Hello,

We sell building kits online for children of eight and up, and we want a tracked military robot that drives by remote. It needs arms that can be posed, cannons that turn, missiles, and darts that shoot from the shoulders. It is the upright build of a three-in-one kit. Our own people will draw the other two builds from the same pieces.

We plan 30,000 kits a year at about 60 euros. That leaves 15 euros ex works, with the moulds spread over five years. A toy-brick moulder will make it. His presses take one material per shot, and his people may assemble only what a child must not open.

In any pose the robot should stay within 260 mm wide, 200 mm long and 240 mm high, and under 650 g. No piece may be longer than 150 mm, because everything ships in a flat carton that is dropped from 0.8 m on the way. Cracked pieces and dead electronics are what come back to us.

It drives on indoor floors and low carpet at 0.15 m/s or more. Each driven wheel should give 0.08 N m at stall. Supply is 3.7 V, rechargeable by USB-C, with 2 W drawn and 0.7 hours of driving per charge. It listens to our 2.4 GHz handset. Children will hold a track still, and nothing may overheat when they do.

Arms and missiles must stay where they are set. No joint that the child makes should need more than 35 N. EN 71 applies: a dart may carry at most 80 mJ, and must be longer than the 57 mm small-parts cylinder.

Everything must fit the bricks our customers own: 8.0 mm pitch, studs 4.8 by 1.7 mm, plates 3.2 and bricks 9.6 mm high, pin holes 4.9 mm, cross axles 4.8 mm, bars 3.2 mm.

Regards,
Product manager, building kits

# The design

**What the floor asks of each track**

At the 650 g limit each track carries 3.2 N. With an assumed friction of 0.4 it can pull 1.3 N before it slips. On a wheel of 19.6 mm pitch radius that is 0.025 N m, which becomes the running torque. The 0.08 N m asked at stall is three times as much, so a free track slips before its motor stalls. Only a held track stalls it, and the electrics must deal with that.

**Pieces or a hull**

Two hull halves would make a quick robot. At nearly 200 mm they break the 150 mm limit, and they serve one build only. I use beams, pins, axles and bricks on the 8 mm grid. The longest piece is the 16-stud axle, at 127.8 mm. Standard shapes also repeat across colours and places: one sprocket serves all six wheels, and one two-hole beam comes in three greys. This reuse is my main answer to the 15 euros.

**A raised drive wheel**

A flat track with its drive wheel on the floor puts that axle 23.8 mm up. A power unit 32 mm high, centred there, would clear the carpet by only 8 mm. So the track is a triangle, with two idlers on the floor 116.5 mm apart and the drive sprocket 59 mm up. The power module's lowest corner then clears the floor by about 27 mm. The idlers lie 14 holes apart and 4 holes different in height, so the chassis stands 15.9 degrees nose up.

The upper body leans forward by the 5-12-13 angle and the fenders by the 3-4-5 angle. At the first angle, holes of the turned grids meet again, and ordinary pins lock the body. Each fender hangs on a beam bent to the second angle, keyed to the hip axle and held by two pins. The tracks are 112 mm apart and 150 mm wide overall. With the centre of gravity taken at 100 mm, the robot tips sideways at about 37 degrees.

**Links that a child can replace**

A rubber belt needs another material, and one tear costs a whole belt. I choose 31 acetal links a side, at 12 mm pitch. Each has two open clips that snap onto 2.4 mm pivots. The clips open toward the wheel, square to the pull, so tension does not open them.

There is no tensioner. Drawn out to 12.1 mm, 31 links make 375.1 mm. The straights take 252.7 mm and the wheels 121 mm, which leaves a little over 1 mm of slack. I estimate 3.4 mm before a tooth jumps, and up to 2.9 mm of slack with all play taken up. That margin is thin: 0.016 mm of wear per hinge uses it up, so an idler must be made to take up slack before release.

**71 to 1, in a closed module**

A small 3.7 V brushed motor stalls at about 2.5 mN m in this circuit. Through the 8- and 24-tooth gears alone it would give 7.5 mN m, too little even to slip a track. Two closed stages come first: 9 to 41 teeth, then 10 to 52. In all that is 71 to 1. With 55% lost, 2.5 mN m × 71 × 0.45 = 0.08 N m.

Free speed is 9,000 / 71 = 127 rpm, or 0.26 m/s. On the motor's straight torque line, 0.025 N m leaves 0.18 m/s. At stall the last gear's teeth carry 0.08 / 0.012 = 6.7 N. Every mesh pairs acetal with nylon, so no gear runs on its own material.

Motor shafts turn in the motors' own bushes, and each cluster gear turns on a 2 mm steel roller. The output gears run in half seats of the two ABS shells. Track axles turn in plain beam holes, which is enough at 127 rpm.

**Only the tracks are powered**

Driven arms would add two motors. Four motors at 0.23 A take 3.4 W, and a 450 mAh cell (1.67 Wh) would then last 0.49 hours. They would also press on the price. So arms, cannons and missiles are turned by hand, and the two drives have no encoders.

Two motors and the board draw about 0.51 A, or 1.9 W. At 2 W the cell lasts 0.83 hours. A stalled motor, rated at 1 A, takes an estimated 0.64 A in this circuit, and 0.52 A when the cell is down to 3.0 V. So far the model has only a resettable fuse for this. The board must read each motor's current across a 0.1 Ω resistor, and after 2 seconds above 0.4 A switch that motor off for 10 seconds. A track held for long then heats its motor's winding with 0.64² × 3.7 Ω × 2/12 = 0.25 W on average, close to the 0.2 W of driving, and 0.33 W on a full cell.

Behind this, a resettable fuse in each motor's line should hold 0.35 A and trip from 0.75 A. Even on a full cell a held motor takes only 0.64 × 4.2 / 3.7 = 0.73 A, so the fuse alone may never cut it off. The model's fuse, for 0.25 A, holds only 0.02 A more than the running current, and a long hard drive might trip it. I take the resistor to add no more resistance than the larger fuse saves, so the stall torque stays. The cell also has its own protection circuit. All wiring stays inside the module. Each pair of leads has a loop of slack and a keyed plug, so the board can be lifted out before it is unplugged.

**Arms, cannons and missiles**

An arm weighs about 41 g, centred some 60 mm out, and asks 0.024 N m when level. One friction pin, 0.06 mm larger than its hole, holds an estimated 0.09 N m. The arm swings from 56 degrees down to 3 up.

Each cannon is six 3.2 mm bars held by pins in three discs and a ring, all on one axle that turns in the arm's round holes. The missiles sit on the two sprung ends of one pin. Each asks under 0.001 N m, and its two pads, at 5 N and an assumed friction of 0.2, hold 0.005 N m. A short ribbed hose runs from behind the torso to each arm. It swivels at both ends and slides on an axle, so the arm never bends it.

**A dart that is its own trigger**

A trigger lever would add a moving piece and a return spring. Instead the dart's 4.4 mm shank sits behind a lip that covers 0.6 mm of it. A push on the tail tips the dart 2 degrees, and it leaves. The spring is 0.83 N/mm and is pressed 9.6 mm, which gives 8 N and ½ × 0.83 × 9.6² = 38 mJ. The dart is 72 mm long. The case is two mouldings, welded over the spring so that a child cannot get at it.

**Moulding at 30,000 kits**

Bricks, beams and shells are ABS. Pins, axles and links are acetal, which bears repeated snapping. Canopy, lamps and darts are clear polycarbonate. With one material per shot, every colour is a piece of its own.

- Beams part halfway through their holes, so that core pins form both ends.
- Pins lie in the parting, with their slots along the pull and slides for the bore.
- Bricks part at the rim, with side slides for their pin holes.
- Gears and sprockets fill through pin gates in the hub.

The gripping faces need moulds good to 0.01 mm.

Motors, cell, steel rollers, connectors, screws and hose are bought. The springs are coiled from stainless wire, and the board is machine-placed.

**Building and mending**

The factory closes only the module and the two shooters. The child builds belly and waist, then the left riser and track. The module slides onto the riser's pins and the drive axle, and the right side shuts it in. Head, fenders, shoulders and missiles follow. For service, the right track unit and riser pull off and the module comes out sideways. Once the two beams at its rear are pulled off, four screws open it.

**Check against the brief**

The model does not yet include the changes that this list requires before release: it still has, for one, the 0.6 mm dart catch.

- **Size:** met within 260 × 200 × 240 mm. 233 mm wide with the arms fully up, 181 mm long with them fully down, 217 mm high with the outer missile raised.
- **Mass:** met on an estimate of 540 g against 650 g.
- **Longest piece:** met, 127.8 mm against 150 mm.
- **Stall torque:** 0.08 N m, with no margin, on assumed gear losses, and 0.065 N m at 3.0 V, so it needs a stronger motor. To be tested.
- **Speed:** met by calculation at 3.7 V, 0.18 m/s at slipping load against 0.15 m/s. At 3.0 V it is 0.13 m/s, which the new motor must raise.
- **Supply, power and run time:** 2 W and 0.83 hours by calculation at 3.7 V. To be tested. USB-C is fitted.
- **Handset:** a 2.4 GHz receiver is fitted. Pairing is to be tested.
- **Held track:** the board should switch the motor off after 2 seconds, but the model lacks this. To be tested, also with this cut-off disabled: the fuse alone may be slow to cut off a held motor, or fail to at any charge of the cell. So each motor also needs a thermal cut-out.
- **Poses that stay:** met on estimated friction. Wear is to be tested.
- **Joint force:** estimated at up to 30 N for bars, against 35 N. Pressing onto several pins or studs at once is still to be worked out. To be tested.
- **Darts:** 38 mJ against 80 mJ and 72 mm against 57 mm, both met by calculation. The rest of EN 71 is to be tested. A catch that stays safe is missed: at 0.6 mm it depends on accurate moulds and will wear. A worn one can let the dart go at a child who is loading it, so before release the lip must cover more of the shank, by an amount that a wear test has to prove. The 3.0 mm neck leaves the lip only 0.1 mm to grow, so this takes a thicker shank, a wider spring and more room for the dart to tip.
- **Carton drop and carpet:** to be tested. The module is not sealed against fluff.
- **Brick sizes:** met for pitch (8.0 mm), plates (3.2), bricks (9.6), pin holes (4.9), axles (4.78), bars (3.2) and most studs (4.8 by 1.7). Missed by the shooters' studs, at 4.92 mm: these must shrink to 4.8 mm, and the shooters be held another way.
- **Maker's limits:** met. One material per shot, and only the module and shooters are closed at the works.
- **Other two builds:** not drawn here. The standard pieces serve them.
- **Price:** not costed. Quotes for pieces and moulds must show the 15 euros before release. Unpowered arms, brushed motors and repeated shapes serve it; 78 moulded shapes work against it.

design.py (build123d, millimetres) builds the pieces and their assembly, and ends with product, the parts list, where each made piece names the folder of its shop programs. Its other words: bodies: what moves as one, the first standing still; joins: how the copies of a body hold; joints: a tree, each at 0 in the pose drawn; flexible: thin and springy; loops: pins that close a linkage; couples: gears, screws, belts and cables; rolls: how it runs on the floor; springs: their two ends; cables: drawn only; order: each copy with the way it comes from, and how far; show: about six seconds of the product at work; along: threaded on before the wire is fixed; yearly: how many are made in a year; spec: the ratings, loads, sizes and flows of such a product; drives: what moves each axis; tools: tool points with their payload. Part 1 of 3:

FILE: design.py
"""Tracked brick robot: the upright build of a three-in-one kit of beams, pins, axles and studded bricks."""

import cmath
import functools
import math
from contextlib import contextmanager

from build123d import *


# ---------------------------------------------------------------- standard faces of the common brick system: studs, pin holes, cross axles, bars
U = 8.0  # pitch of studs and holes
PLAY = 0.2  # every piece is this much under its grid size
GRIP, CLUTCH = 0.02, 0.06  # interference of axles and pegs, and of studs on a brick's walls; these faces need brick-grade moulds, good to 0.01
DRAFT, SHUT_OFF = 0.6, 3.0  # degrees: of walls, and where steel shuts on steel
SLOPE = math.tan(math.radians(DRAFT))
PLATE, BRICK = 3.2, 9.6
STUD_D, STUD_H = 4.8, 1.7
STUD_BORE = 2.9  # in a hollow stud
STUD_SEAT = STUD_D - CLUTCH
WALL = (U - PLAY - STUD_SEAT) / 2  # a brick's wall presses on the stud inside it
ROOF = 1.1
ROOM = PLATE - ROOF  # depth of the room for studs
TUBE_D = U * math.sqrt(2) - STUD_SEAT  # tube between four studs
POST_D = U - STUD_SEAT  # post between two studs
SIDE_HOLE = 5.8  # above a brick's base
TOP = BRICK - SIDE_HOLE  # from a brick's holes to its top
BEAM_W, BEAM_T = 7.4, U - PLAY
HOLE_D, SEAT_D, SEAT = 4.9, 6.2, 0.8  # pin hole and its counterbore
LAND = BEAM_T / 2 - SEAT  # from a hole's middle to its counterbore
STRAIGHT = 2.8  # so far each way from its middle a hole grips, and has no draft
RECESS = 0.8  # depth of the pockets between holes
AXLE_D, AXLE_RIB = 4.78, 1.8
CROSS_D = AXLE_D - GRIP
BAR_D = 3.2
BORE_D, BORE_LAND, BORE_EASED = BAR_D - CLUTCH / 2, 0.6, BAR_D + 0.1  # a bore grips its bar on one narrow land, with 15 to 30 N, and is eased elsewhere
PEG_D, COLLAR_D = HOLE_D + GRIP, 5.9
PLAIN_END, FRICTION_END = (PEG_D, 5.6, 6.8, BAR_D - GRIP), (HOLE_D + CLUTCH, 5.3, 4.4, BORE_D)  # of a pin: its diameter, the size over its lips, the length of its slot, its bore
PIN_SLOT, MIDDLE_SLOT_L, LIP_W, LIP_RAMP = 1.8, 5.0, 3.4, 0.2
SPRUNG_END, PAD_D, PAD_W, PAD_Z = (PEG_D, 5.8, 6.8, BORE_D), 5.2, 1.6, (5.8, 6.6)  # a missile's pivot: a pad on each jaw presses in the hole with about 5 N
GATE_FLAT = 2.5  # from a pin's axis
LEAD = 0.4  # lead-in chamfers

# ---------------------------------------------------------------- track
LINKS, LINK_PITCH, LINK_W, LINK_L = 31, 12.0, 38.0, 10.4
SHOE_Z, SHOE_T, CLEAT_H, CLEAT_W = 1.8, 1.2, 1.2, 0.8  # above the hinge line
KNUCKLE_R, KNUCKLE_W = 2.4, 9.6
HINGE_D, HINGE_PLAY, PIVOT_LEAD = 2.4, 0.2, 0.2
# Two clips snap onto the pivots of the link before. They open toward the wheel, square to the pull; a hinge shuts and opens with about 15 N.
CLIP_W, CLIP_JAW = 1.6, 0.9
CLIP_THROAT, CLIP_MOUTH = (2.1, 0.85), (2.7, 1.9)  # width, and depth under the hinge line
CLIP_X = KNUCKLE_W / 2 + HINGE_PLAY
NOTCH_Y = LINK_PITCH / 2 - KNUCKLE_R - HINGE_PLAY
NOTCHES = {1: CLIP_X + CLIP_W + 2 * HINGE_PLAY, -1: CLIP_X + CLIP_W + 1.0}  # half widths at the knuckle's end and at the clips' end
GUIDE_D, GUIDE_H = 6.6, 3.4
GUIDE_RIB, GUIDE_X, GUIDE_RAMP = 1.2, BEAM_T / 2 + PLAY, 1.2  # a rib on each guide runs on the sprocket's rim
SPROCKET_TEETH, FLANK, GAP_PLAY, TOOTH_ROUND = 10, 22, 0.3, 1.0
PITCH_R = (LINK_PITCH + HINGE_PLAY / 2) / 2 / math.sin(math.pi / SPROCKET_TEETH)  # for links drawn out; that leaves 1.2 of slack, and to jump a tooth takes 3.4
TOOTH_R = PITCH_R * math.cos(math.pi / SPROCKET_TEETH) + SHOE_Z - PLAY  # up to the shoes
AXLE_Z = PITCH_R + SHOE_Z + SHOE_T + CLEAT_H
FRONT, REAR, APEX, OUTPUT = (0, 0), (14, 4), (5, 6), (7, 6)  # axles on the chassis grid, in studs
TRACK_LAYER = 7

# ---------------------------------------------------------------- gears: module, teeth, shift, tip radius, root radius
GEAR_24, GEAR_8 = (1.0, 24, -0.3, 12.55, 10.5), (1.0, 8, 0.3, 5.25, 3.3)
GEAR_24_W, GEAR_24_WEB = 3.8, 2.0
OUTPUT_WHEEL, CLUSTER_PINION = (0.5, 52, -0.35, 13.3, 12.2), (0.5, 10, 0.35, 3.1, 2.05)
CLUSTER_WHEEL, MOTOR_PINION = (0.5, 41, -0.45, 10.5, 9.4), (0.5, 9, 0.45, 2.9, 1.85)
PRESSURE_ANGLE, BACKLASH = 20, 0.16  # backlash of a pair, in modules
CLUSTER_Y = OUTPUT_WHEEL[0] * (OUTPUT_WHEEL[1] + CLUSTER_PINION[1]) / 2
MOTOR_Y = CLUSTER_Y + CLUSTER_WHEEL[0] * (CLUSTER_WHEEL[1] + MOTOR_PINION[1]) / 2
# Gears and sprockets are filled through pin gates in their hubs, evenly spaced: how many, and on what radius
HUB_GATES, CLUSTER_GATES, PINION_GATES, OUTPUT_GATES = (4, 2.4), (3, 1.85), (3, 1.35), (3, 1.1)
STUD_GATES = [(-U / 2, 0, PLATE + STUD_H), (U / 2, 0, PLATE + STUD_H)]
PIN_GATE_D, DIMPLE_D, DIMPLE = 0.6, 0.9, 0.1  # each gate breaks off in a dimple

# ---------------------------------------------------------------- power module, about its output axis
CASE_X, CASE_Z, CASE_WALL, CASE_R = 3.5 * U - PLAY / 2, 2 * U, 1.6, 2.8
CASE_FRONT, CASE_REAR = -2.5 * U, 5.5 * U
CASE_HOLES = [(-2, -1), (-2, 1), (5, -1), (5, 1)]  # pin holes in each side, in studs
RUN, SEAT_PLAY, SEAT_LEAD = 0.2, 0.04, 0.3  # running clearance; play of what lies still in a half seat; lead-in of seats and walls
BULKHEAD_X, BEARING_X, BEARING_W = (15.6, 17.2), 24.4, 9.4
HUB_D, JOURNAL_D, JOURNAL_X = 7.2, 4.0, 15.2
SOCKET_DEEPER = 0.5  # than a stud: the output axle's end, with its gate mark, then stays clear of the sprocket's rim
OUTPUT_WHEEL_X, CLUSTER_WHEEL_X, MOTOR_PINION_X = (17.8, 21.2), (22.6, 25.0), (22.4, 25.4)
GEAR_PIN_D, GEAR_PIN_L, GEAR_PIN_X = 2.0, 11.8, 15.25  # DIN 5402 needle roller, up to 0.2 shorter
GEAR_PIN_RUN, GEAR_PIN_FLOAT, GEAR_PIN_BOSS_X = 0.15, 0.1, 25.4
CLUSTER_X = (BULKHEAD_X[1] + RUN, GEAR_PIN_BOSS_X - RUN)
MOTOR_D, MOTOR_FLAT, MOTOR_L, MOTOR_X = 15.5, 12.0, 18.6, 21.0  # 030-size motor; x of its front face
MOTOR_BOSS_D, MOTOR_BOSS_H, MOTOR_SHAFT_D, MOTOR_SHAFT_L, SHAFT_FLAT = 5.0, 1.2, 1.5, 4.8, 0.25
CELL, CELL_Y = (25.0, 30.0, 7.0), 3.6  # a 702528 pouch with its protection board
BOARD_W, BOARD_Y, BOARD_Z, BOARD_T, BOARD_R = 27.0, (-17.6, 41.6), 7.4, 1.2, 1.5
SCREWS = [(x, y) for x in (-10.0, 10.0) for y in (-14.4, 38.6)]
SCREW_D, SCREW_HOLE, SCREW_PILOT, SCREW_HEAD_D, SCREW_L = 2.2, 2.4, 1.75, 4.2, 9.5
SCREW_Z = BOARD_Z + BOARD_T + 1.6
KEY_D, KEY_H, KEYS_AT = 1.8, 3.2, [(x, 8.0) for x in (-13.8, 13.8)]  # two sprung keys enter notches in the board's edges and hold it until the lid is on
CRUSH = 0.25  # a ring under each tower gives to the board's thickness, so that the rims always shut
SWITCH_AT, LAMPS_AT = (0.0, 21.0), [(-9.0, 28.0), (9.0, 28.0)]
CELL_LEAD_D, MOTOR_LEAD_D = 1.0, 0.8  # AWG 26 and 28
SOCKETS_AT = [(0.0, 2.0), (9.0, 9.0), (-9.0, 9.0)]  # cell, left motor, right motor

TILT = math.degrees(math.atan2(REAR[1], REAR[0]))  # chassis, nose up
BEND = math.degrees(math.atan2(4, 3))  # the system's bent beam; also fender against chassis
LEAN = math.degrees(math.atan2(5, 12))  # upper body against chassis
CHEEK_TILT = 27.0  # the cheek beam's lower arm, on the upper body's grid
DROOP = 27.0  # arms
MISSILE_RISE, ELBOW = 31.0, 22.5
ARM_RANGE = [-29, 30]  # from the shoulder frame's lower bar up to the shooter
MISSILE_RANGES = {"inner missile": [-27, 16], "outer missile": [-27, 27]}  # from the shooter's bracket to the frame, or to the dart

# ---------------------------------------------------------------- special pieces
DISC_D, DISC_T, DISC_GROOVE, BARRELS = 24.0, 3.8, 1.6, 6
DISCS_A = (-50.0, -40.0, 18.0)  # the discs' middles along the cannon
DISC_WEB, DISC_RIM = 3.0, 1.0
BARREL_L = 8 * U - PLAY
RING_D, RING_W, RING_LIP = 31.0, 7.6, 0.6
RING_A = DISCS_A[2] + DISC_T / 2 + PLAY  # its face
MUZZLE_PIN_A, BREECH_PIN_A = DISCS_A[1] + DISC_WEB / 2 + SEAT, DISCS_A[2] - DISC_WEB / 2 - SEAT  # the collars of the pins that carry a barrel
VENT_H, VENT_TOP, SLATS, SLAT_PITCH = 16.0, 14.0, 6, 3.5
HOSE_L, HOSE_D, HOSE_ROOT, HOSE_PITCH = 30.0, 6.8, 5.5, 2.0

# ---------------------------------------------------------------- spring shooter: a brick 1 x 4 along X with its muzzle at -X, and its dart
# The dart's tail is pressed toward the studs: the dart tips in the rear wall, its shank drops off the lip, and the spring throws it.
# To load it, the ball is pushed home: the muzzle's cup centres it, and that lifts the shank behind the lip.
DART_L, BALL_D, BALL_HOLE, BALL_HOLE_DEPTH = 72.0, 6.4, 2.6, 1.0
SPARE_OUT = 58.0  # a spare dart's ball stands so far ahead of the collar of the pin that holds it
NECK_D, NECK_L, DART_SHANK_D, DART_SHANK_L = 3.0, 6.0, 4.4, 9.0  # from the ball's centre back
SHOOTER_HALF, SHOOTER_W, SHOOTER_H, SHOOTER_AXIS = 2 * U - PLAY / 2, 9.2, 11.0, 5.7  # the last is the dart's height above the underside
SEAM_Z, SKIRT_L = 8.4, 20.0  # the cover's underside; its skirts reach down to the dart's height
SHOOTER_POCKET, SHOOTER_POCKET_PITCH = (7.8, 5.8, 1.2), 9.0
CUP_D, CUP_DEPTH = 8.0, 4.0
LIP_X, BREECH_X = 4.4 - SHOOTER_HALF, SHOOTER_HALF - 2.0  # the chamber's ends
CHAMBER_W, CATCH, DART_TIP = 5.3, 0.6, 2.0  # the lip covers so much of the shank, and so many degrees of tip clear it by 0.35
# The spring's end coil lies half on the dart's shank and half beyond the muzzle's slot, whose walls keep it in once the dart has gone.
SPRING_D, SPRING_WIRE, SPRING_COILS, SPRING_FREE = 5.1, 0.6, 15, 26.0  # 0.83 N/mm; it holds 8 N when loaded and gives the dart 40 mJ, half of what a toy may
SPRING_L = BREECH_X - LIP_X - DART_SHANK_L


# ================================================================ features that the pieces share
def row(count, start=0):
    """Holes along X."""
    return [(U * (start + k), 0) for k in range(count)]


def field(long, wide):
    """Stud places of a piece that is centred on the origin."""
    return [(U * (i - (long - 1) / 2), U * (j - (wide - 1) / 2)) for i in range(long) for j in range(wide)]


def cross(across=CROSS_D, rib=AXLE_RIB - GRIP):
    """The section of a cross hole or, with other sizes, of a cross axle."""
    with BuildSketch() as section:
        Rectangle(across + 1, rib)
        Rectangle(rib, across + 1)
        Circle(across / 2, mode=Mode.INTERSECT)
    return section.sketch


def turned(points):
    """A solid of revolution about Z through (radius, z) points."""
    with BuildPart() as body:
        with BuildSketch(Plane.XZ):
            Polygon(*points, align=None)
        revolve(axis=Axis.Z)
    return body.part


def hole_wall(half):
    """(radius, z) of a pin hole that is cored from both ends: a straight land, eased toward -half and half."""
    return [(HOLE_D / 2 + 0.02, -half), (HOLE_D / 2, -STRAIGHT), (HOLE_D / 2, STRAIGHT), (HOLE_D / 2 + 0.02, half)]


def pin_hole(both=True):
    """What a pin hole along Z takes away, with a counterbore at both ends or at +Z only."""
    r, seat, end = HOLE_D / 2, SEAT_D / 2, U / 2
    if both:
        return turned([(0, -end), (seat + 0.03, -end), (seat, -LAND), *hole_wall(LAND), (seat, LAND), (seat + 0.03, end), (0, end)])
    return turned([(0, -end), (r, -end), (r, LAND), (seat, LAND), (seat, end), (0, end)])


def plain_hole():
    """A pin hole without counterbores."""
    return turned([(0, -U / 2), *hole_wall(U / 2), (0, U / 2)])


@functools.cache
def cross_hole(both=True):
    """What a cross hole along Z takes away, centred on the origin: a land that grips, and a lead-in at both ends or at +Z only."""
    grip, mouth = cross(), cross(CROSS_D + 0.1, AXLE_RIB + 0.1)
    low = [(-U / 2, mouth), (-STRAIGHT, grip)] if both else [(-U / 2, grip)]
    with BuildPart() as hole:
        loft([Pos(0, 0, z) * section for z, section in [*low, (STRAIGHT, grip), (U / 2, mouth)]], ruled=True)
    return hole.part


def cross_socket():
    """What a blind cross hole along Z takes away, centred on the origin: it has draft from its mouth at -Z, and grips toward its floor."""
    with BuildPart() as hole:
        loft([Pos(0, 0, z) * cross(CROSS_D + more, AXLE_RIB - GRIP + more) for z, more in ((-U / 2, 0.12), (U / 2, -0.04))], ruled=True)
    return hole.part


def cross_stub(length):
    """A length of cross axle from z = 0, with a lead-in at its tip."""
    with BuildPart() as stub:
        extrude(cross(AXLE_D, AXLE_RIB), amount=length)
        add(turned([(0, 0), (U / 2, 0), (U / 2, length - LEAD - (U - AXLE_D) / 2), (AXLE_D / 2 - LEAD, length), (0, length)]), mode=Mode.INTERSECT)
    return stub.part


def peg(across=PEG_D):
    """A drafted peg of cross section below z = 0; it wedges into a pin hole or, at an axle's size, into a cross hole."""
    root, long = 3 * GRIP, BEAM_T - SEAT
    section = lambda z, less: Pos(0, 0, -z) * cross(across + root - 2 * (SLOPE * z + less), AXLE_RIB + root - 2 * SLOPE * z - less)
    with BuildPart() as part:
        loft([section(0, 0), section(long - LEAD, 0), section(long, LEAD)], ruled=True)
    return part.part


def cross_post(height):
    """The ribbed post above a peg."""
    with BuildPart() as part:
        loft([Pos(0, 0, z) * cross(BEAM_W - 0.8 + 2 * SLOPE * z, AXLE_RIB + 0.1 + 2 * SLOPE * z) for z in (0, height)], ruled=True)
    return part.part


def cut(tool, *places):
    """Takes a tool's shape out of the piece being built, at each place."""
    with Locations(*places):
        add(tool, mode=Mode.SUBTRACT)


def studs(places, z, bore=0.0):
    """Adds studs to the piece being built."""
    r = STUD_D / 2
    middle = [(bore / 2, STUD_H), (bore / 2, 0)]
    with Locations(*[(x, y, z) for x, y in places]):
        add(turned([(r, 0), (r, STUD_H - 0.2), (r - 0.2, STUD_H), *middle]))


def stud_room(long, wide):
    """The underside's room, less the tubes or posts that grip the studs with the walls."""
    with BuildSketch() as room:
        Rectangle(long * U - PLAY - 2 * WALL, wide * U - PLAY - 2 * WALL)
        if wide > 1:
            with Locations(*field(long - 1, wide - 1)):
                Circle(TUBE_D / 2, mode=Mode.SUBTRACT)
                Circle(STUD_SEAT / 2)
        elif long > 1:
            with Locations(*field(long - 1, 1)):
                Circle(POST_D / 2, mode=Mode.SUBTRACT)
    return room.sketch


def stud_tube(height, across=TUBE_D):
    """A drafted tube inside a tall piece."""
    bore, outside, draft = STUD_SEAT / 2, across / 2, SLOPE * height
    return turned([(bore, 0), (outside, 0), (outside + draft, height), (bore - draft, height)])


def stud_seat():
    """What the six-sided seat in a round piece takes away above z = 0. Three narrow flats in its corners grip the stud, with about 5 N in all."""
    with BuildPart() as seat:
        with BuildSketch():
            RegularPolygon((STUD_D + PLAY / 2) / 2, 6, major_radius=False)
        extrude(amount=ROOM, taper=DRAFT)
        with BuildSketch():
            RegularPolygon((STUD_D - CLUTCH / 2) / 2, 3, major_radius=False)
        extrude(amount=ROOM, mode=Mode.INTERSECT)
    return seat.part


def gate_spots(gates, z):
    """Where pin gates enter a hub's face; four of them lie between the arms of a cross hole."""
    count, radius = gates
    return [tuple(Vector(radius, 0, z).rotate(Axis.Z, 360 * (k + 0.5) / count)) for k in range(count)]


def dimples(gates, z):
    """Sinks the gates' dimples into the piece being built."""
    with Locations(*gate_spots(gates, z)):
        Cylinder(DIMPLE_D / 2, 2 * DIMPLE, mode=Mode.SUBTRACT)


def teeth(module, count, shift, tip, root):
    """An involute gear's outline, one tooth on +X."""
    angle = math.radians(PRESSURE_ANGLE)
    base = module * count / 2 * math.cos(angle)
    involute = lambda a: math.tan(a) - a
    thick = math.pi / 2 + 2 * shift * math.tan(angle) - BACKLASH / 2
    half = lambda r: thick / count + involute(angle) - involute(math.acos(min(base / r, 1)))
    polar = lambda r, a: (r * math.cos(a), r * math.sin(a))
    foot = max(base, root)
    flank = (foot, foot + (tip - foot) * 0.4, tip)
    step = 2 * math.pi / count
    with BuildLine() as tooth:
        for way in (-1, 1):
            ThreePointArc(*[polar(r, way * half(r)) for r in flank])
            if root < foot:
                Line(polar(root, way * half(foot)), polar(foot, way * half(foot)))
        Line(polar(tip, -half(tip)), polar(tip, half(tip)))
        Line(polar(root, half(foot)), polar(root, step - half(foot)))
    return Face(Wire([edge.rotate(Axis.Z, 360 * k / count) for k in range(count) for edge in tooth.edges()]))


# ================================================================ beams: holes along Z, parted at z = 0
def ell(long, short):
    """The holes of an L beam, from the end of its short leg (+Y) to the end of its long leg (+X)."""
    return [(0, U * k) for k in range(short - 1, 0, -1)] + row(long)


BENT = [(-k * U * math.cos(math.radians(BEND)), k * U * math.sin(math.radians(BEND))) for k in (3, 2, 1)] + row(4)
HIP_HOLES = row(7) + [((6 + k * math.cos(math.radians(BEND))) * U, -k * U * math.sin(math.radians(BEND))) for k in (1, 2)]
TEE = row(3, -1) + [(0, U * k) for k in range(4)]


@functools.cache
def recesses():
    """The two pockets between a pair of holes that lie along X."""
    with BuildSketch() as pockets:
        with Locations((0, 2.2, 0), Location((0, -2.2, 0), 180)):
            Polygon((-0.5, -0.6), (0.5, -0.6), (1.2, 0.6), (-1.2, 0.6), align=None)
    return pockets.sketch


def beam(holes, crosses=(), square=False):
    """A beam through a run of holes; those numbered in crosses take an axle. Its first end may be square."""
    pairs = [(Vector(a), Vector(b)) for a, b in zip(holes, holes[1:])]
    heading = [math.degrees(math.atan2((b - a).Y, (b - a).X)) for a, b in pairs]
    corners = [holes[0], *[holes[k] for k in range(1, len(pairs)) if abs(heading[k] - heading[k - 1]) > 1], holes[-1]]
    with BuildPart() as part:
        with BuildSketch():
            for a, b in zip(corners, corners[1:]):
                SlotCenterPoint((Vector(a) + Vector(b)) / 2, b, BEAM_W)
            if square:
                RectangleRounded(BEAM_W, BEAM_W, 0.8)
        extrude(amount=BEAM_T / 2, taper=DRAFT)
        with BuildSketch(Plane.XY.offset(BEAM_T / 2)):
            with Locations(*[Location((a + b) / 2, turn) for (a, b), turn in zip(pairs, heading)]):
                add(recesses())
        extrude(amount=-RECESS, taper=2, mode=Mode.SUBTRACT)
        mirror(about=Plane.XY)
        if plain := {hole: k for k, hole in enumerate(holes) if k not in crosses}:
            cut(pin_hole(), *plain)
        for k in crosses:
            cut(cross_hole(), Location(holes[k], heading[max(k - 1, 0)]))
    return part.part


def make_beam_2():
    return beam(row(2), crosses=(0,))


def make_beam_3():
    return beam(row(3))


def make_beam_5():
    return beam(row(5))


def make_beam_7():
    return beam(row(7))


def make_beam_9():
    return beam(row(9))


def make_beam_15():
    return beam(row(15))


def make_thin_beam():
    """Half as thick as the others, with a cross hole at each end."""
    with BuildPart() as part:
        with BuildSketch():
            SlotCenterPoint((U, 0), (2 * U, 0), BEAM_W)
        extrude(amount=BEAM_T / 4, both=True, taper=DRAFT)
        cut(plain_hole(), (U, 0))
        cut(cross_hole(), (0, 0), (2 * U, 0))
    return part.part


def make_shoulder_beam():
    return beam(row(3), square=True)


def make_nose_beam():
    return beam(row(4), crosses=(0, 3))


def make_hip_beam():
    """Bent beam 7 and 3: the long leg carries the fender, the short one is pinned to the chassis."""
    return beam(HIP_HOLES, crosses=(0, 6), square=True)


def make_t_beam():
    return beam(TEE)


def make_l_beam_2x4():
    return beam(ell(4, 2))


def make_l_beam_3x5():
    return beam(ell(5, 3))


def make_bent_beam():
    return beam(BENT, crosses=(0,))


FRAME_HOLES = [(U * i, U * j) for i in (-3, -1, 1, 3) for j in (-2, 2)]
FRAME_END_HOLES = [Plane((way * 3 * U, U * j, 0), z_dir=(way, 0, 0)) for way in (-1, 1) for j in (-1, 0, 1)]
FRAME_SIDE_HOLES = [Plane((U * i, way * 2 * U, 0), z_dir=(0, way, 0)) for way in (-1, 1) for i in (-2, 0, 2)]
FRAME_POCKET, FRAME_TUBE_D = (7.6, 4.4, 2.0), 6.8  # in the long bars, down to the back of each hole's tube
FRAME_END_POCKET, FRAME_END_POCKET_Y = (1.8, 5.4), 12.8


def frame_end_pockets(way):
    """What is sunk into an end of the frame, between and beside its holes."""
    with BuildPart() as pockets:
        with BuildSketch(Plane.YZ.offset(way * (3 * U + BEAM_W / 2 - RECESS))):
            with GridLocations(U, 0, 2, 1):
                add(recesses())
            with GridLocations(2 * FRAME_END_POCKET_Y, 0, 2, 1):
                Rectangle(*FRAME_END_POCKET)
        extrude(amount=way * 2 * RECESS)
    return pockets.part


def make_frame():
    """Open frame 5 x 7: eight holes through it, twelve in its plane, each with a notch inside for the pin's lip."""
    flat = FRAME_END_HOLES + FRAME_SIDE_HOLES
    with BuildPart() as part:
        with BuildSketch():
            RectangleRounded(6 * U + BEAM_W, 4 * U + BEAM_W, BEAM_W / 2)
        extrude(amount=BEAM_T / 2, taper=DRAFT)
        with BuildSketch():
            Rectangle(6 * U - BEAM_W, 4 * U - BEAM_W)
            with Locations(*[hole.origin - hole.z_dir * (LAND + SEAT_D / 2) for hole in flat]):
                Rectangle(SEAT_D, SEAT_D)
        extrude(amount=BEAM_T / 2, taper=-DRAFT, mode=Mode.SUBTRACT)
        with Locations((0, 0, BEAM_T / 2)):
            pocket = Box(*FRAME_POCKET, align=(Align.CENTER, Align.CENTER, Align.MAX), mode=Mode.PRIVATE)
        cut(pocket - Cylinder(FRAME_TUBE_D / 2, U, rotation=(90, 0, 0), mode=Mode.PRIVATE), *[hole.origin for hole in FRAME_SIDE_HOLES])
        mirror(about=Plane.XY)
        for way in (-1, 1):
            add(frame_end_pockets(way), mode=Mode.SUBTRACT)
        cut(pin_hole(), *FRAME_HOLES)
        cut(pin_hole(both=False), *flat)
    return part.part


def make_cross_block():
    """A pin hole along Z, and beside it a cross hole along Y."""
    with BuildPart() as part:
        with BuildSketch():
            Circle(BEAM_W / 2)
            Rectangle(U + BEAM_W / 2, BEAM_W, align=(Align.MIN, Align.CENTER))
        extrude(amount=BEAM_T / 2, both=True, taper=DRAFT)
        chamfer(part.edges().filter_by(lambda edge: edge.center().X > U + 3 and abs(edge.center().Z) > 3.8 and abs(edge.center().Y) < 1), 1.5)
        cut(pin_hole(), (0, 0))
        cut(cross_hole(), Location((U, 0, 0), (90, 0, 0)))
    return part.part


def make_stud_beam():
    """Three holes, and four studs on each of two opposite sides."""
    with BuildPart() as part:
        with BuildSketch():
            Rectangle(4 * U - PLAY, U)
        extrude(amount=BEAM_T / 2, both=True, taper=DRAFT)
        with Locations(*[Location((x, way * (U / 2 - 0.1), 0), (-90 * way, 0, 0)) for x, _ in field(4, 1) for way in (-1, 1)]):
            Cylinder(STUD_D / 2, STUD_H + 0.1, align=(Align.CENTER, Align.CENTER, Align.MIN))
        cut(pin_hole(), *row(3, -1))
        cut(turned([(0, -U / 2), (1.3, -U / 2), (1.2, 0), (1.3, U / 2), (0, U / 2)]), (13.4, 0), (-13.4, 0))
    return part.part


PANEL_HOLES = [(2 * U * i, U * j) for i in (-1, 1) for j in (-1, 1)]
PANEL_SIDE_HOLES = [Plane((U * i, way * U, 0), z_dir=(0, way, 0)) for way in (-1, 1) for i in (-1, 0, 1)]
PANEL_END_HOLES = [Plane((way * 3 * U, 0, 0), z_dir=(way, 0, 0)) for way in (-1, 1)]
PANEL_CROSSES = [Plane((way * 3 * U, U * j, 0), x_dir=(0, 1, 0), z_dir=(way, 0, 0)) for way in (-1, 1) for j in (-1, 1)]


def make_panel():
    """Panel 3 x 7: smooth on top, cored from below; its corners are rounded like a beam's ends."""
    long, wide = 7 * U - PLAY, 2 * U + BEAM_W
    with BuildPart() as part:
        with BuildSketch():
            Rectangle(long, wide)
        extrude(amount=BEAM_W / 2, both=True, taper=DRAFT)
        with BuildSketch(Plane.YZ.offset(2.5 * U)):
            Rectangle(wide + 2, BEAM_W + 2)
            RectangleRounded(wide + 0.2, BEAM_W + 0.02, 3.2, mode=Mode.SUBTRACT)
        rounding = extrude(amount=U, mode=Mode.SUBTRACT)
        mirror(rounding, about=Plane.YZ, mode=Mode.SUBTRACT)
        with BuildSketch(Plane.XY.offset(-BEAM_W / 2)):
            Rectangle(2 * (3 * U - LAND), 6.4)
            Rectangle(2 * U + SEAT_D, 2 * (U - LAND))
        extrude(amount=BEAM_W - 1.0, taper=DRAFT, mode=Mode.SUBTRACT)
        with Locations((2.2 * U, 0, BEAM_W / 2)):
            Box(10, 3, 0.4)
        cut(pin_hole(), *PANEL_HOLES)
        cut(pin_hole(both=False), *PANEL_SIDE_HOLES, *PANEL_END_HOLES)
        cut(cross_hole(both=False), *PANEL_CROSSES)
    return part.part


# The last four corners make a tongue toward the waist
COCKPIT_OUTLINE = [(-12.3, 15.5), (-18.0, 15.5), (-25.5, -2.0), (-29.3, -12.5), (-25.0, -34.0), (-19.0, -34.0), (-19.0, -29.6), (-16.0, -27.7), (0, -27.7), (0, -20.3), (-12.3, -20.3)]
CHEEK_KNEE = Vector(0, -6 * U) + Vector(-3 * U, 0).rotate(Axis.Z, -CHEEK_TILT)
CHEEK_TOP = CHEEK_KNEE + Vector(BENT[0]).rotate(Axis.Z, -CHEEK_TILT)
COCKPIT_BOW = [CHEEK_TOP + Vector(U, 0).rotate(Axis.Z, way) for way in (70, -79)]  # the holes next to the cheek beam's, along the bowed front
COCKPIT_HOLES = [*[(hole.X, hole.Y) for hole in (CHEEK_TOP, *COCKPIT_BOW)], (-2 * U, U / 2), (-2 * U, -U / 2), (-2 * U, -3 * U), (-U, -3 * U), (0, -3 * U)]


def make_cockpit_side():
    """The bowed post beside the canopy, drawn on the upper body's grid."""
    with BuildPart() as part:
        with BuildSketch():
            Polygon(*COCKPIT_OUTLINE, align=None)
            with Locations(COCKPIT_HOLES[-1]):
                Circle(BEAM_W / 2)
        extrude(amount=BEAM_T / 2, taper=DRAFT)
        with BuildSketch(Plane.XY.offset(BEAM_T / 2)):
            Polygon((-14.0, -8.6), (-18.6, -8.6), (-20.8, -10.6), (-20.8, -17.4), (-19.2, -19.6), (-14.0, -19.6), align=None)
            Polygon((-24.8, -25.8), (-23.6, -32.4), (-20.6, -32.4), (-20.6, -25.8), align=None)
            Polygon((-20.3, -1.8), (-20.3, 5.0), (-23.6, -1.8), align=None)
            Polygon((-13.9, 14.0), (-17.0, 14.0), (-19.2, 8.8), (-13.9, 8.8), align=None)
        extrude(amount=-3.0, mode=Mode.SUBTRACT)
        mirror(about=Plane.XY)
        cut(pin_hole(), *COCKPIT_HOLES)
    return part.part


# ================================================================ pins and axles, along Z
def pin_end(sizes=PLAIN_END, layers=1):
    """A pin from the middle of its collar up to its tip. The slot leaves two springy jaws, whose lips are ramped both ways."""
    across, lip, slot, bore = sizes
    r, tip, catch = across / 2, layers * U - PLAY / 2, (layers - 0.5) * U + LAND + 0.05
    inside = [(BORE_EASED / 2, tip), (BAR_D / 2 + GRIP, SEAT), (bore / 2, BORE_LAND / 2), (bore / 2, 0)]
    with BuildPart() as end:
        add(turned([(r - 0.3, catch - LIP_RAMP), (lip / 2, catch + LIP_RAMP), (lip / 2, catch + 0.3), (r - 0.06, tip), (r - 0.3, tip)]))
        Box(U, LIP_W, 3 * tip, mode=Mode.INTERSECT)
        add(turned([(COLLAR_D / 2, 0), (COLLAR_D / 2, SEAT), (r, SEAT), (r, tip - LEAD), (r - 0.12, tip), *inside]))
        with Locations((0, 0, tip)):
            Box(PIN_SLOT, U, 2 * slot, mode=Mode.SUBTRACT)
    return end.part


def pin(sizes):
    with BuildPart() as part:
        add(pin_end(sizes))
        add(pin_end(sizes), rotation=(180, 0, 0))
    return part.part


def make_pin():
    return pin(PLAIN_END)


def make_friction_pin():
    return pin(FRICTION_END)


def middle_slot():
    """Springs the middle land of the long pin being built."""
    with Locations((0, 0, U / 2 + 0.3)):
        Box(PIN_SLOT, U, MIDDLE_SLOT_L, mode=Mode.SUBTRACT)


def long_pin(sizes):
    """One layer below its collar and two above; the middle layer sits on a sprung land, shut in by the outer two."""
    with BuildPart() as part:
        add(pin_end(sizes), rotation=(180, 0, 0))
        add(pin_end(sizes, layers=2))
        middle_slot()
    return part.part


def make_long_pin():
    return long_pin(PLAIN_END)


def make_half_pin():
    """A pin below z = 0 and a stud above."""
    with BuildPart() as part:
        add(pin_end(), rotation=(180, 0, 0))
        studs([(0, 0)], 0, BAR_D)
    return part.part


def make_axle_pin():
    """A friction pin below z = 0 and a cross axle above."""
    with BuildPart() as part:
        add(pin_end(FRICTION_END), rotation=(180, 0, 0))
        Cylinder(BORE_D / 2 + 0.3, 2 * SEAT, align=(Align.CENTER, Align.CENTER, Align.MAX))
        add(cross_stub(U - PLAY / 2))
    return part.part


def make_long_friction_pin():
    """A long pin whose middle sits tight in a beam; on each end, two sprung pads keep a missile where it is set."""
    (low, high), r, land = PAD_Z, PEG_D / 2 - LIP_RAMP, FRICTION_END[0] / 2
    with BuildPart() as pads:
        add(turned([(r, low - LEAD), (PAD_D / 2, low), (PAD_D / 2, high), (r, high + LEAD)]))
        Box(U, PAD_W, 2 * U, mode=Mode.INTERSECT)
    with BuildPart() as part:
        add(long_pin(SPRUNG_END))
        with Locations(Rot(180, 0, 0), (0, 0, U)):
            add(pads.part)
        add(turned([(r, SEAT), (land, SEAT), (land, U - SEAT - LEAD), (r, U - SEAT)]))
        middle_slot()
        with Locations((GATE_FLAT, 0, 0)):  # the gate's mark lies sunk on a flat of the collar
            Box(U, U, 2 * SEAT, align=(Align.MIN, Align.CENTER, Align.CENTER), mode=Mode.SUBTRACT)
    return part.part


def axle(length):
    """A cross axle of so many studs, centred on the origin."""
    with BuildPart() as part:
        add(cross_stub((length * U - PLAY) / 2))
        mirror(about=Plane.XY)
    return part.part


def make_axle_2():
    return axle(2)


def make_axle_3():
    return axle(3)


def make_axle_4():
    return axle(4)


def make_axle_5():
    return axle(5)


def make_axle_11():
    return axle(11)


def make_axle_16():
    return axle(16)


def make_bush():
    """A waisted collar with a cross hole."""
    half = [(BEAM_W / 2 - 0.38, 2.4), (BEAM_W / 2 - 0.05, 2.6), (BEAM_W / 2 - 0.05, BEAM_T / 2), (0, BEAM_T / 2)]
    with BuildPart() as part:
        add(turned([*[(r, -z) for r, z in reversed(half)], *half]))
        cut(cross_hole(), (0, 0))
    return part.part


# ================================================================ running gear
CHEVRON = [(18.4, 0), (11.0, 3.7), (10.6, 3.0), (16.6, 0), (10.6, -3.0), (11.0, -3.7)]


def make_link():
    """X across the track, Y along it, Z outward. The pivots of its knuckle snap into the next link's clips."""
    hinge, tread, reach = LINK_PITCH / 2, SHOE_Z + SHOE_T, CLIP_X + CLIP_W
    (throat, throat_z), (mouth, mouth_z), jaw = CLIP_THROAT, CLIP_MOUTH, (HINGE_D + HINGE_PLAY) / 2 + CLIP_JAW
    guides = [(U, 0), (-U, 0)]
    with BuildPart() as part:
        with BuildSketch(Plane.XY.offset(SHOE_Z)) as shoe:
            Rectangle(LINK_W, LINK_L)
            for way, half in NOTCHES.items():
                with Locations((0, way * (NOTCH_Y + U / 2))):
                    Rectangle(2 * half, U, mode=Mode.SUBTRACT)
        extrude(amount=SHOE_T)
        # cleats: a rib along each edge, two chevrons, three bosses and a rib that ties them
        with BuildSketch(Plane.XY.offset(tread)):
            add(shoe.sketch_local)
            offset(amount=-CLEAT_W, kind=Kind.INTERSECTION, mode=Mode.SUBTRACT)
            with Locations((LINK_W / 2, 0), (-LINK_W / 2, 0)):
                Rectangle(2 * CLEAT_W, LINK_L - 2 * CLEAT_W, mode=Mode.SUBTRACT)
            for way in (-1, 1):
                Polygon(*[(way * x, y) for x, y in CHEVRON[::way]], align=None)
            with Locations(*guides):
                Circle(GUIDE_D / 2)
        extrude(amount=CLEAT_H)
        with Locations((0, 0, tread)):
            Cylinder(2.1, CLEAT_H)
            Box(2 * U, CLEAT_W, CLEAT_H)
        with Locations(*guides):
            add(turned([(0, SHOE_Z), (0, -GUIDE_H), (GUIDE_D / 2 - 0.06, -GUIDE_H), (GUIDE_D / 2, SHOE_Z)]))
        with BuildSketch(Plane.XZ):
            Polygon((GUIDE_X, SHOE_Z), (GUIDE_X + 0.04, GUIDE_RAMP - GUIDE_H), (U - GUIDE_D / 2 + 0.2, -GUIDE_H), (U, -GUIDE_H), (U, SHOE_Z), align=None)
            mirror(about=Plane.YZ)
        extrude(amount=GUIDE_RIB / 2, both=True)
        # knuckle
        with BuildSketch(Plane.YZ):
            with Locations((hinge, 0)):
                Circle(KNUCKLE_R)
            Polygon((hinge - KNUCKLE_R, 0), (hinge + KNUCKLE_R, 0), (hinge + 1.6, tread), (NOTCH_Y, tread), (NOTCH_Y, SHOE_Z), align=None)
        extrude(amount=KNUCKLE_W / 2, both=True)
        with BuildSketch(Plane.XY.offset(-KNUCKLE_R)):
            with Locations((0, hinge)):
                Rectangle(KNUCKLE_W - 2.4, 1.8)
        extrude(amount=KNUCKLE_R + SHOE_Z, taper=DRAFT, mode=Mode.SUBTRACT)
        with Locations(Location((0, hinge, 0), (0, 90, 0)), Location((0, hinge, 0), (0, -90, 0))):
            add(turned([(0, KNUCKLE_W / 2), (HINGE_D / 2, KNUCKLE_W / 2), (HINGE_D / 2, reach - PIVOT_LEAD), (HINGE_D / 2 - PIVOT_LEAD, reach), (0, reach)]))
        # clips: a round seat between two jaws, and a flared mouth
        with BuildSketch(Plane.YZ.offset(CLIP_X), Plane.YZ.offset(-reach)):
            with Locations((-hinge, 0)):
                Polygon((-1.6, tread), (-KNUCKLE_R, 0), (-KNUCKLE_R, -0.8), (-1.8, -mouth_z), (1.8, -mouth_z), (jaw, -0.8), (jaw, SHOE_Z - 0.4),
                        (hinge - NOTCH_Y, SHOE_Z), (hinge - NOTCH_Y, tread), align=None)
                Circle((HINGE_D + HINGE_PLAY) / 2, mode=Mode.SUBTRACT)
                half = [(throat / 2, 0), (throat / 2, -throat_z), (mouth / 2, -mouth_z)]
                Polygon(*[(-y, z) for y, z in half], *reversed(half), align=None, mode=Mode.SUBTRACT)
        extrude(amount=CLIP_W)
        cut(turned([(0, -U / 2), (HOLE_D / 2, -U / 2), (HOLE_D / 2 - 0.07, SHOE_Z), (HOLE_D / 2, U), (0, U)]), *guides)
    return part.part


def make_sprocket():
    """A tooth gap lies on +X; the links' knuckles sit in the gaps, and their guides straddle the rim."""
    seat, rim = KNUCKLE_R + GAP_PLAY, PITCH_R - KNUCKLE_R - 0.05
    foot = Vector(0, seat).rotate(Axis.Z, FLANK)
    top = foot + Vector(KNUCKLE_R, 0).rotate(Axis.Z, FLANK)
    with BuildPart() as part:
        add(turned([(0, 0), (rim, 0), (rim - 0.2, BEAM_T / 2), (rim - 1.5, BEAM_T / 2), (rim - 1.7, 0.8), (BEAM_W / 2 + 0.1, 0.8), (BEAM_W / 2, BEAM_T / 2), (0, BEAM_T / 2)]))
        with BuildSketch() as wheel:
            Circle(TOOTH_R)
            with PolarLocations(PITCH_R, SPROCKET_TEETH):
                Circle(seat, mode=Mode.SUBTRACT)
                Polygon((foot.X, -foot.Y), (top.X, -top.Y), (top.X, top.Y), (foot.X, foot.Y), align=None, mode=Mode.SUBTRACT)
            fillet(wheel.vertices().filter_by(lambda corner: math.hypot(corner.X, corner.Y) > TOOTH_R - 0.01), TOOTH_ROUND)
            Circle(rim - 1, mode=Mode.SUBTRACT)
        extrude(amount=1.6)
        with BuildSketch(Plane.XY.offset(0.8)):
            with PolarLocations(1.25 * U, 5):
                Circle(BEAM_W / 2)
        extrude(amount=2.3)
        mirror(about=Plane.XY)
        cut(plain_hole(), *PolarLocations(1.25 * U, 5))
        cut(cross_hole(), (0, 0))
        dimples(HUB_GATES, BEAM_T / 2)
    return part.part


def make_gear_24():
    with BuildPart() as part:
        extrude(teeth(*GEAR_24), amount=GEAR_24_W / 2, both=True)
        with BuildSketch(Plane.XY.offset(GEAR_24_WEB / 2), Plane.XY.offset(-GEAR_24_W / 2)):
            Circle(8.7)
        extrude(amount=(GEAR_24_W - GEAR_24_WEB) / 2, mode=Mode.SUBTRACT)
        with BuildSketch():
            Circle(BEAM_W / 2)
            with PolarLocations(U / math.sqrt(2), 4, 45):
                Circle(3.35)
        extrude(amount=BEAM_T / 2, both=True)
        cut(plain_hole(), *PolarLocations(U / math.sqrt(2), 4, 45))
        cut(cross_hole(), (0, 0))
        dimples(HUB_GATES, BEAM_T / 2)
    return part.part


def make_gear_8():
    """The pinion on the module's axle."""
    with BuildPart() as part:
        extrude(teeth(*GEAR_8), amount=BEAM_T / 2, both=True)
        cut(cross_hole(), (0, 0))
        dimples(HUB_GATES, BEAM_T / 2)
    return part.part


SKIN = 1.4  # of the bowed panels


def behind(bow, more=0.0):
    """All that lies behind a bow of (y, z) points, which may be moved forward."""
    points = [(y, z + more) for y, z in bow]
    with BuildPart() as part:
        with BuildSketch(Plane.YZ):
            with BuildLine():
                Spline(*points)
                Polyline(points[-1], (points[-1][0], -2 * U), (points[0][0], -2 * U), points[0])
            make_face()
        extrude(amount=8 * U, both=True)
    return part.part


def bowed(outline, bow):
    """A panel's skin: an outline, cut from a sheet whose back follows the bow."""
    with BuildPart() as skin:
        extrude(outline, amount=U, both=True)
        add(behind(bow, SKIN), mode=Mode.INTERSECT)
        add(behind(bow), mode=Mode.SUBTRACT)
    return skin.part


FAIRING_BOW = [(-7.0, 2.4), (-3.0, 3.3), (1.5, 3.5), (8.0, 1.4), (14.0, -1.4)]
FAIRING_OUTLINE = [(-39.0, -4.0), (6.0, -4.0), (10.0, -5.4), (21.0, -5.4), (28.0, 3.5), (22.0, 11.5), (-28.0, 13.0), (-31.0, 6.0)]
FAIRING_CROSSES = [(-2 * U, 0), (2 * U, 0)]


def make_left_fairing():
    """The track frame's side panel: X aft along the frame, Y up, Z outward. Its top sweeps in, and its front runs to a point; a hollow rail behind it takes two axles."""
    with BuildPart() as part:
        with BuildSketch(Plane.XY.offset(-BEAM_T / 2)):
            SlotCenterToCenter(4 * U, BEAM_W)
            SlotOverall(3 * U, BEAM_W - 2 * SKIN, mode=Mode.SUBTRACT)
        extrude(amount=U + SKIN, taper=-DRAFT)
        add(behind(FAIRING_BOW, SKIN / 2), mode=Mode.INTERSECT)
        with BuildSketch() as outline:
            Polygon(*FAIRING_OUTLINE, align=None)
            fillet(outline.vertices().filter_by(lambda corner: corner.X > 0), 5.0)
            fillet(outline.vertices().filter_by(lambda corner: corner.X < -3 * U), 1.0)
        add(bowed(outline.sketch, FAIRING_BOW))
        cut(cross_socket(), *FAIRING_CROSSES)
    return part.part


def make_right_fairing():
    return mirror(make_left_fairing(), about=Plane.YZ)


# ================================================================ bricks and plates: long side on X, studs toward +Z
def plate(long, wide, smooth=False):
    """A plate, or without studs a tile, standing on z = 0."""
    with BuildPart() as part:
        with BuildSketch():
            Rectangle(long * U - PLAY, wide * U - PLAY)
        extrude(amount=PLATE, taper=DRAFT)
        extrude(stud_room(long, wide), amount=ROOM, mode=Mode.SUBTRACT)
        if smooth:
            chamfer(part.edges().group_by(Axis.Z)[-1], 0.2)
        else:
            studs(field(long, wide), PLATE)
    return part.part


def make_plate_1x4():
    return plate(4, 1)


def make_plate_1x5():
    return plate(5, 1)


def make_plate_2x4():
    return plate(4, 2)


def make_plate_3x4():
    """It lies end to end with its like, so it is gated in the tops of two studs."""
    with BuildPart() as part:
        add(plate(4, 3))
        with Locations(*STUD_GATES):
            Cylinder(DIMPLE_D / 2, 2 * DIMPLE, mode=Mode.SUBTRACT)
    return part.part


def make_tile_1x1():
    return plate(1, 1, smooth=True)


def make_tile_1x4():
    return plate(4, 1, smooth=True)


def make_tile_1x5():
    return plate(5, 1, smooth=True)


def make_tile_2x4():
    return plate(4, 2, smooth=True)


def make_tile_3x3():
    return plate(3, 3, smooth=True)


def holed_brick(long, holes):
    """A one-stud-wide brick with pin holes along Y; the origin lies on the line of the holes."""
    with BuildPart() as part:
        with BuildSketch(Plane.XY.offset(-SIDE_HOLE)):
            Rectangle(long * U - PLAY, U - PLAY)
        extrude(amount=BRICK, taper=DRAFT)
        extrude(stud_room(long, 1).moved(Pos(0, 0, -SIDE_HOLE)), amount=ROOM, mode=Mode.SUBTRACT)
        if len(holes) < long:
            with BuildSketch(Plane.XY.offset(ROOM - SIDE_HOLE)):
                with GridLocations(long * U - PLAY - 2 * WALL - 2.6, 0, 2, 1):
                    Rectangle(2.6, STUD_SEAT)
            extrude(amount=BRICK - ROOM - 1.4, taper=DRAFT, mode=Mode.SUBTRACT)
        studs(field(long, 1), TOP, STUD_BORE)
        cut(pin_hole(), *[Location((x, 0, 0), (90, 0, 0)) for x, _ in holes])
    return part.part


def make_brick_2():
    return holed_brick(2, field(2, 1))


def make_brick_8():
    return holed_brick(8, field(7, 1))


def make_brick_12():
    return holed_brick(12, field(11, 1))


def make_grille():
    """Tile 1 x 2 with two slots along it."""
    with BuildPart() as part:
        add(plate(2, 1, smooth=True))
        with Locations((0, 1.45, PLATE), (0, -1.45, PLATE)):
            Box(2 * U, 1.5, 2 * ROOF, mode=Mode.SUBTRACT)
    return part.part


def make_grille_slope():
    """Slope 1 x 2 with five slots across it; thick at -X."""
    thick, thin, half = 8.0, 3.2, U - PLAY / 2
    with BuildPart() as part:
        with BuildSketch():
            Rectangle(2 * U - PLAY, U - PLAY)
        extrude(amount=thick, taper=DRAFT)
        split(bisect_by=Plane((half, 0, thin), z_dir=(thin - thick, 0, -2 * half + 1)))
        extrude(stud_room(2, 1), amount=ROOM, mode=Mode.SUBTRACT)
        with BuildSketch(Plane.XY.offset(ROOM + 1)):
            with GridLocations(2.7, 0, 5, 1):
                Rectangle(1.3, 5.0)
        extrude(amount=thick, taper=-DRAFT, mode=Mode.SUBTRACT)
    return part.part


def wing(hand):
    """Wedge plate 1 x 4 with one stud, at the origin; the side toward hand * Y tapers."""
    half = (U - PLAY) / 2
    outline = [(-half, -half), (3.5 * U, -half), (3.5 * U, 1.0 - half), (half, half), (-half, half)]
    room = [(half, WALL - half), (14, WALL - half), (14, -0.6), (half, half - WALL)]
    with BuildPart() as part:
        with BuildSketch():
            Polygon(*[(x, hand * y) for x, y in outline[::hand]], align=None)
        extrude(amount=PLATE, taper=DRAFT)
        extrude(stud_room(1, 1), amount=ROOM, mode=Mode.SUBTRACT)
        with BuildSketch():
            Polygon(*[(x, hand * y) for x, y in room[::hand]], align=None)
        extrude(amount=ROOM, mode=Mode.SUBTRACT)
        studs([(0, 0)], PLATE)
    return part.part


def make_left_wing():
    return wing(-1)


def make_right_wing():
    return wing(1)


def make_apron():
    """Plate 2 x 3 with studs on its +Y row; the other row slopes away. A shallow room under both takes six studs."""
    with BuildPart() as part:
        with BuildSketch():
            Rectangle(3 * U - PLAY, 2 * U - PLAY)
        extrude(amount=PLATE, taper=DRAFT)
        split(bisect_by=Plane((0, 0, PLATE), z_dir=(0, 0.5, -U)))
        extrude(stud_room(3, 2), amount=STUD_H + 0.1, mode=Mode.SUBTRACT)
        studs([(x, U / 2) for x, _ in field(3, 1)], PLATE)
    return part.part


ARMOUR_HALF, ARMOUR_WALL = 2 * U - PLAY / 2, 2.0

ARMOUR_STEPS = [(-18.5, 8.8), (-10.5, 10.4), (-2.5, 12.0)]  # the edge of each shingle's tongue, and the height of its crown
ARMOUR_LEDGE, ARMOUR_CROWN, ARMOUR_CUT, ARMOUR_TUBE_D = U, 3.8, 3.8, 7.2  # the sides lie so much under the crown, and the corners so far behind the tongue
ARMOUR_STUDS = [(-1.5 * U, 1.5 * U), (1.5 * U, 1.5 * U)]
ARMOUR_SEATS = field(3, 2)


def crown(height):
    """All that lies under a shingle's arched face."""
    radius = (ARMOUR_HALF**2 + ARMOUR_CROWN**2) / (2 * ARMOUR_CROWN)
    with BuildPart() as arch:
        with Locations(Location((0, 0, height - radius), (90, 0, 0))):
            Cylinder(radius, 6 * U)
    return arch.part


def shingles(wall=0.0):
    """The armour's three shingles and its ledge; with a wall, the room inside."""
    roof = ARMOUR_WALL if wall else 0
    with BuildPart() as body:
        with BuildSketch():
            with Locations((0, ARMOUR_HALF / 2)):
                Rectangle(2 * (ARMOUR_HALF - wall), ARMOUR_HALF - 2 * wall)
        extrude(amount=2 * PLATE - roof, taper=DRAFT)
        for low, high in ARMOUR_STEPS:
            side = [(U, low), (1.5 * U, low + ARMOUR_CUT), (ARMOUR_HALF, low + ARMOUR_CUT), (ARMOUR_HALF, ARMOUR_LEDGE)]
            with BuildSketch():
                Polygon(*side, *[(-x, y) for x, y in reversed(side)], align=None)
                if wall:
                    offset(amount=-wall, kind=Kind.INTERSECTION)
            add(extrude(amount=2 * U, taper=DRAFT, mode=Mode.PRIVATE) & crown(high - roof))
    return body.part


def under_tongue():
    """The room under the lowest tongue, in front of the armour's foot; that wall leans, as the mould's halves shut beside it."""
    top = ARMOUR_STEPS[0][1] - ARMOUR_WALL
    return crown(top).split(Plane((0, -ARMOUR_HALF, top), z_dir=Vector(0, -1, 0).rotate(Axis.X, SHUT_OFF)))


def make_armour():
    """Stepped bonnet 4 x 4: three crowned shingles with their corners cut back, and a ledge at +Y for the lamps. The lowest tongue laps over the belly's rib."""
    with BuildPart() as part:
        add(shingles())
        add(under_tongue(), mode=Mode.SUBTRACT)
        room = shingles(WALL).split(Plane.XZ.offset(ARMOUR_HALF - WALL).rotated((-DRAFT, 0, 0)), Keep.BOTTOM)
        add(room.cut(*[Pos(x, y) * stud_tube(2 * U, ARMOUR_TUBE_D) for x, y in ARMOUR_SEATS]), mode=Mode.SUBTRACT)
        cut(stud_seat(), *ARMOUR_SEATS)
        studs(ARMOUR_STUDS, 2 * PLATE)
    return part.part


def make_lamp():
    """Round plate 1 x 1."""
    r = (U - PLAY) / 2
    with BuildPart() as part:
        add(turned([(0, 0), (r - 0.4, 0), (r - 0.4, ROOM), (r, ROOM), (r, PLATE), (0, PLATE)]))
        cut(stud_seat(), (0, 0))
        studs([(0, 0)], PLATE)
    return part.part


def make_tube():
    """A sleeve: its foot grips a stud, its mouth is a pin hole."""
    long, inside = 14.0, STUD_SEAT / 2
    with BuildPart() as part:
        add(turned([(inside, 0), (BEAM_W / 2 + 0.1, 0), (BEAM_W / 2 - 0.05, long), (SEAT_D / 2 - 0.3, long), (SEAT_D / 2 - 0.3, long - SEAT), (HOLE_D / 2 + 0.05, long - SEAT), (inside, ROOM)]))
        cut(stud_seat(), (0, 0))
    return part.part


VENT_HALF, VENT_END = 2 * U - PLAY / 2, 2.5 * U - PLAY / 2
VENT_FLANK = [(VENT_HALF - 0.02, 2.2), (12.2, 9.0), (VENT_TOP / 2, VENT_H)]
VENT_MOUTH, VENT_RIM, SLAT_T, SLAT_SET = 6.0, 1.0, 1.2, 1.6  # the slats stand so far behind the rim
INSIDE_R = 0.8  # where the walls of a hollow piece meet


def vent_section(wall=0.0):
    """The scoop's outline, with bowed flanks; with a wall, the room inside, open below."""
    with BuildSketch() as section:
        with BuildLine():
            Polyline((0, -U), (VENT_HALF + SLOPE * U, -U), VENT_FLANK[0])
            ThreePointArc(*VENT_FLANK)
            Line(VENT_FLANK[-1], (0, VENT_H))
            mirror(about=Plane.YZ)
        make_face()
        if wall:
            offset(amount=-wall, kind=Kind.INTERSECTION)
    return section.sketch


def vent_mouth():
    """What the mouth takes away, before its slats go in."""
    with BuildPart() as mouth:
        with BuildSketch(Plane.XZ.offset(VENT_END)):
            add(vent_section(VENT_RIM))
            split(bisect_by=Plane.ZX.offset(PLATE))
        extrude(amount=-VENT_MOUTH, taper=DRAFT)
        fillet(mouth.edges().group_by(Axis.Y)[-1], SLAT_T / 2)
    return mouth.part


def make_vent():
    """Air scoop 4 x 5 along Y, with a deep slatted mouth at -Y."""
    with BuildPart() as room:
        with BuildSketch():
            Rectangle(5 * U, 2 * (VENT_END - WALL))
        extrude(amount=VENT_H, taper=DRAFT)
        extrude(Plane.XZ * vent_section(WALL), amount=VENT_END, both=True, mode=Mode.INTERSECT)
        with BuildSketch(Plane.XY.offset(ROOM)):
            with Locations((0, -VENT_END)):
                Rectangle(5 * U, 2 * (VENT_MOUTH + SLAT_T))
        extrude(amount=VENT_H, taper=-DRAFT, mode=Mode.SUBTRACT)
        fillet(room.edges().filter_by(lambda edge: edge.bounding_box().max.Z > U and edge.bounding_box().min.Y > 0 or edge.bounding_box().min.Z > U), INSIDE_R)
        cut(stud_tube(VENT_H), *[(2 * x, y) for x, y in field(2, 4)])
    with BuildPart() as part:
        with BuildSketch():
            Rectangle(5 * U, 2 * VENT_END)
        extrude(amount=VENT_H + 1, taper=DRAFT)
        extrude(Plane.XZ * vent_section(), amount=VENT_END, both=True, mode=Mode.INTERSECT)
        with BuildSketch(Plane.XZ.offset(VENT_END - SLAT_SET)):
            with GridLocations(SLAT_PITCH, 0, SLATS, 1):
                Rectangle(SLAT_T, 2 * VENT_H)
        slats = extrude(amount=-VENT_MOUTH, taper=-DRAFT, mode=Mode.PRIVATE)
        add(vent_mouth() - slats, mode=Mode.SUBTRACT)
        add(room.part, mode=Mode.SUBTRACT)
    return part.part


# ================================================================ head and shoulders
# The canopy's creases, from chin to brow: y, half width of the middle pane and its z, and the degrees by which the side pane above is swept back
CANOPY = [(-39.5, 5.0, 34.8, 50), (-27.5, 8.0, 41.4, 38), (-20.0, 8.0, 41.4, 38), (-2.5, 8.0, 38.6, 38), (14.5, 8.0, 26.5, 0)]
CANOPY_RIM = [(-27.5, 32.8), (-2.5, 28.5), (14.5, 18.5)]  # (y, z)
CANOPY_HALF, CANOPY_WALL = 16.0, 1.6
WINDOWS_X, WINDOWS_Y, WINDOW_DEPTH = (9.2, 15.0), [(-19.4, -11.8), (-10.6, -3.2), (-1.8, 13.2)], 0.4  # framed lights in the side panes
CANOPY_PEGS = [(-U, U), (U, U)]


def canopy_body(wall=0.0):
    """The canopy's flat panes, run on behind its rim; with a wall, the room inside."""
    (chin, *_), (brow, *_) = CANOPY[0], CANOPY[-1]
    with BuildPart() as body:
        with BuildSketch(Plane.XY.offset(U)):
            with Locations((0, (chin + brow) / 2)):
                Rectangle(2 * (CANOPY_HALF - wall), brow - chin - 2 * wall)
        extrude(amount=5 * U, taper=DRAFT)
        for way in (-1, 1):
            creases = [Vector(way * half, y, z) for y, half, z, _ in CANOPY]
            for low, high, (*_, sweep) in zip(creases, creases[1:], CANOPY):
                for across in (Vector(1, 0, 0), Vector(1, 0, 0).rotate(Axis.Y, way * sweep)):
                    split(bisect_by=Plane(low, z_dir=across.cross(high - low)).offset(-wall), keep=Keep.BOTTOM)
    return body.part


def behind_canopy(low=0.0):
    """All that lies behind the canopy's rim."""
    with BuildPart() as back:
        with BuildSketch(Plane.YZ):
            Polygon((-80, low), (60, low), (60, CANOPY_RIM[-1][1]), *CANOPY_RIM[::-1], (-80, CANOPY_RIM[0][1]), align=None)
        extrude(amount=60, both=True)
    return back.part


def make_canopy():
    """A faceted windscreen with a pointed chin. X across, Y up and Z forward, about the upper body's origin."""
    feet = [Pos(x, y, 1.5 * U) for x, y in CANOPY_PEGS]
    room = offset(canopy_body(CANOPY_WALL + INSIDE_R), INSIDE_R)
    with BuildPart() as part:
        add(canopy_body())
        add(behind_canopy(), mode=Mode.SUBTRACT)
        add(room, mode=Mode.SUBTRACT)
        with BuildSketch(Plane.XY.offset(2 * U)):
            for low, high in WINDOWS_Y:
                with Locations(*[(way * sum(WINDOWS_X) / 2, (low + high) / 2) for way in (-1, 1)]):
                    Rectangle(WINDOWS_X[1] - WINDOWS_X[0], high - low)
        add(extrude(amount=4 * U, mode=Mode.PRIVATE) - canopy_body(WINDOW_DEPTH), mode=Mode.SUBTRACT)
        for foot in feet:
            add(foot * cross_post(2.5 * U) & canopy_body(CANOPY_WALL / 2))
            add(foot * peg())
    return part.part


MUZZLE_W, BREECH_W = DART_SHANK_D + PLAY, BAR_D + PLAY  # the slots in the base's end walls


def muzzle_cup():
    """What the cup for the dart's ball takes away."""
    return Plane((-SHOOTER_HALF, 0, SHOOTER_AXIS), z_dir=(1, 0, 0)) * turned([(0, 0), (CUP_D / 2, 0), (DART_SHANK_D / 2 - CATCH, CUP_DEPTH), (0, CUP_DEPTH)])


def shooter_slot(width, bottom):
    """The outline of a slot with a round bottom, open toward the cover."""
    with BuildSketch() as slot:
        with Locations((0, bottom + width / 2)):
            Circle(width / 2)
            Polygon((-width / 2, 0), (width / 2, 0), (width / 2 + SLOPE * U, U), (-width / 2 - SLOPE * U, U), align=None)
    return slot.sketch
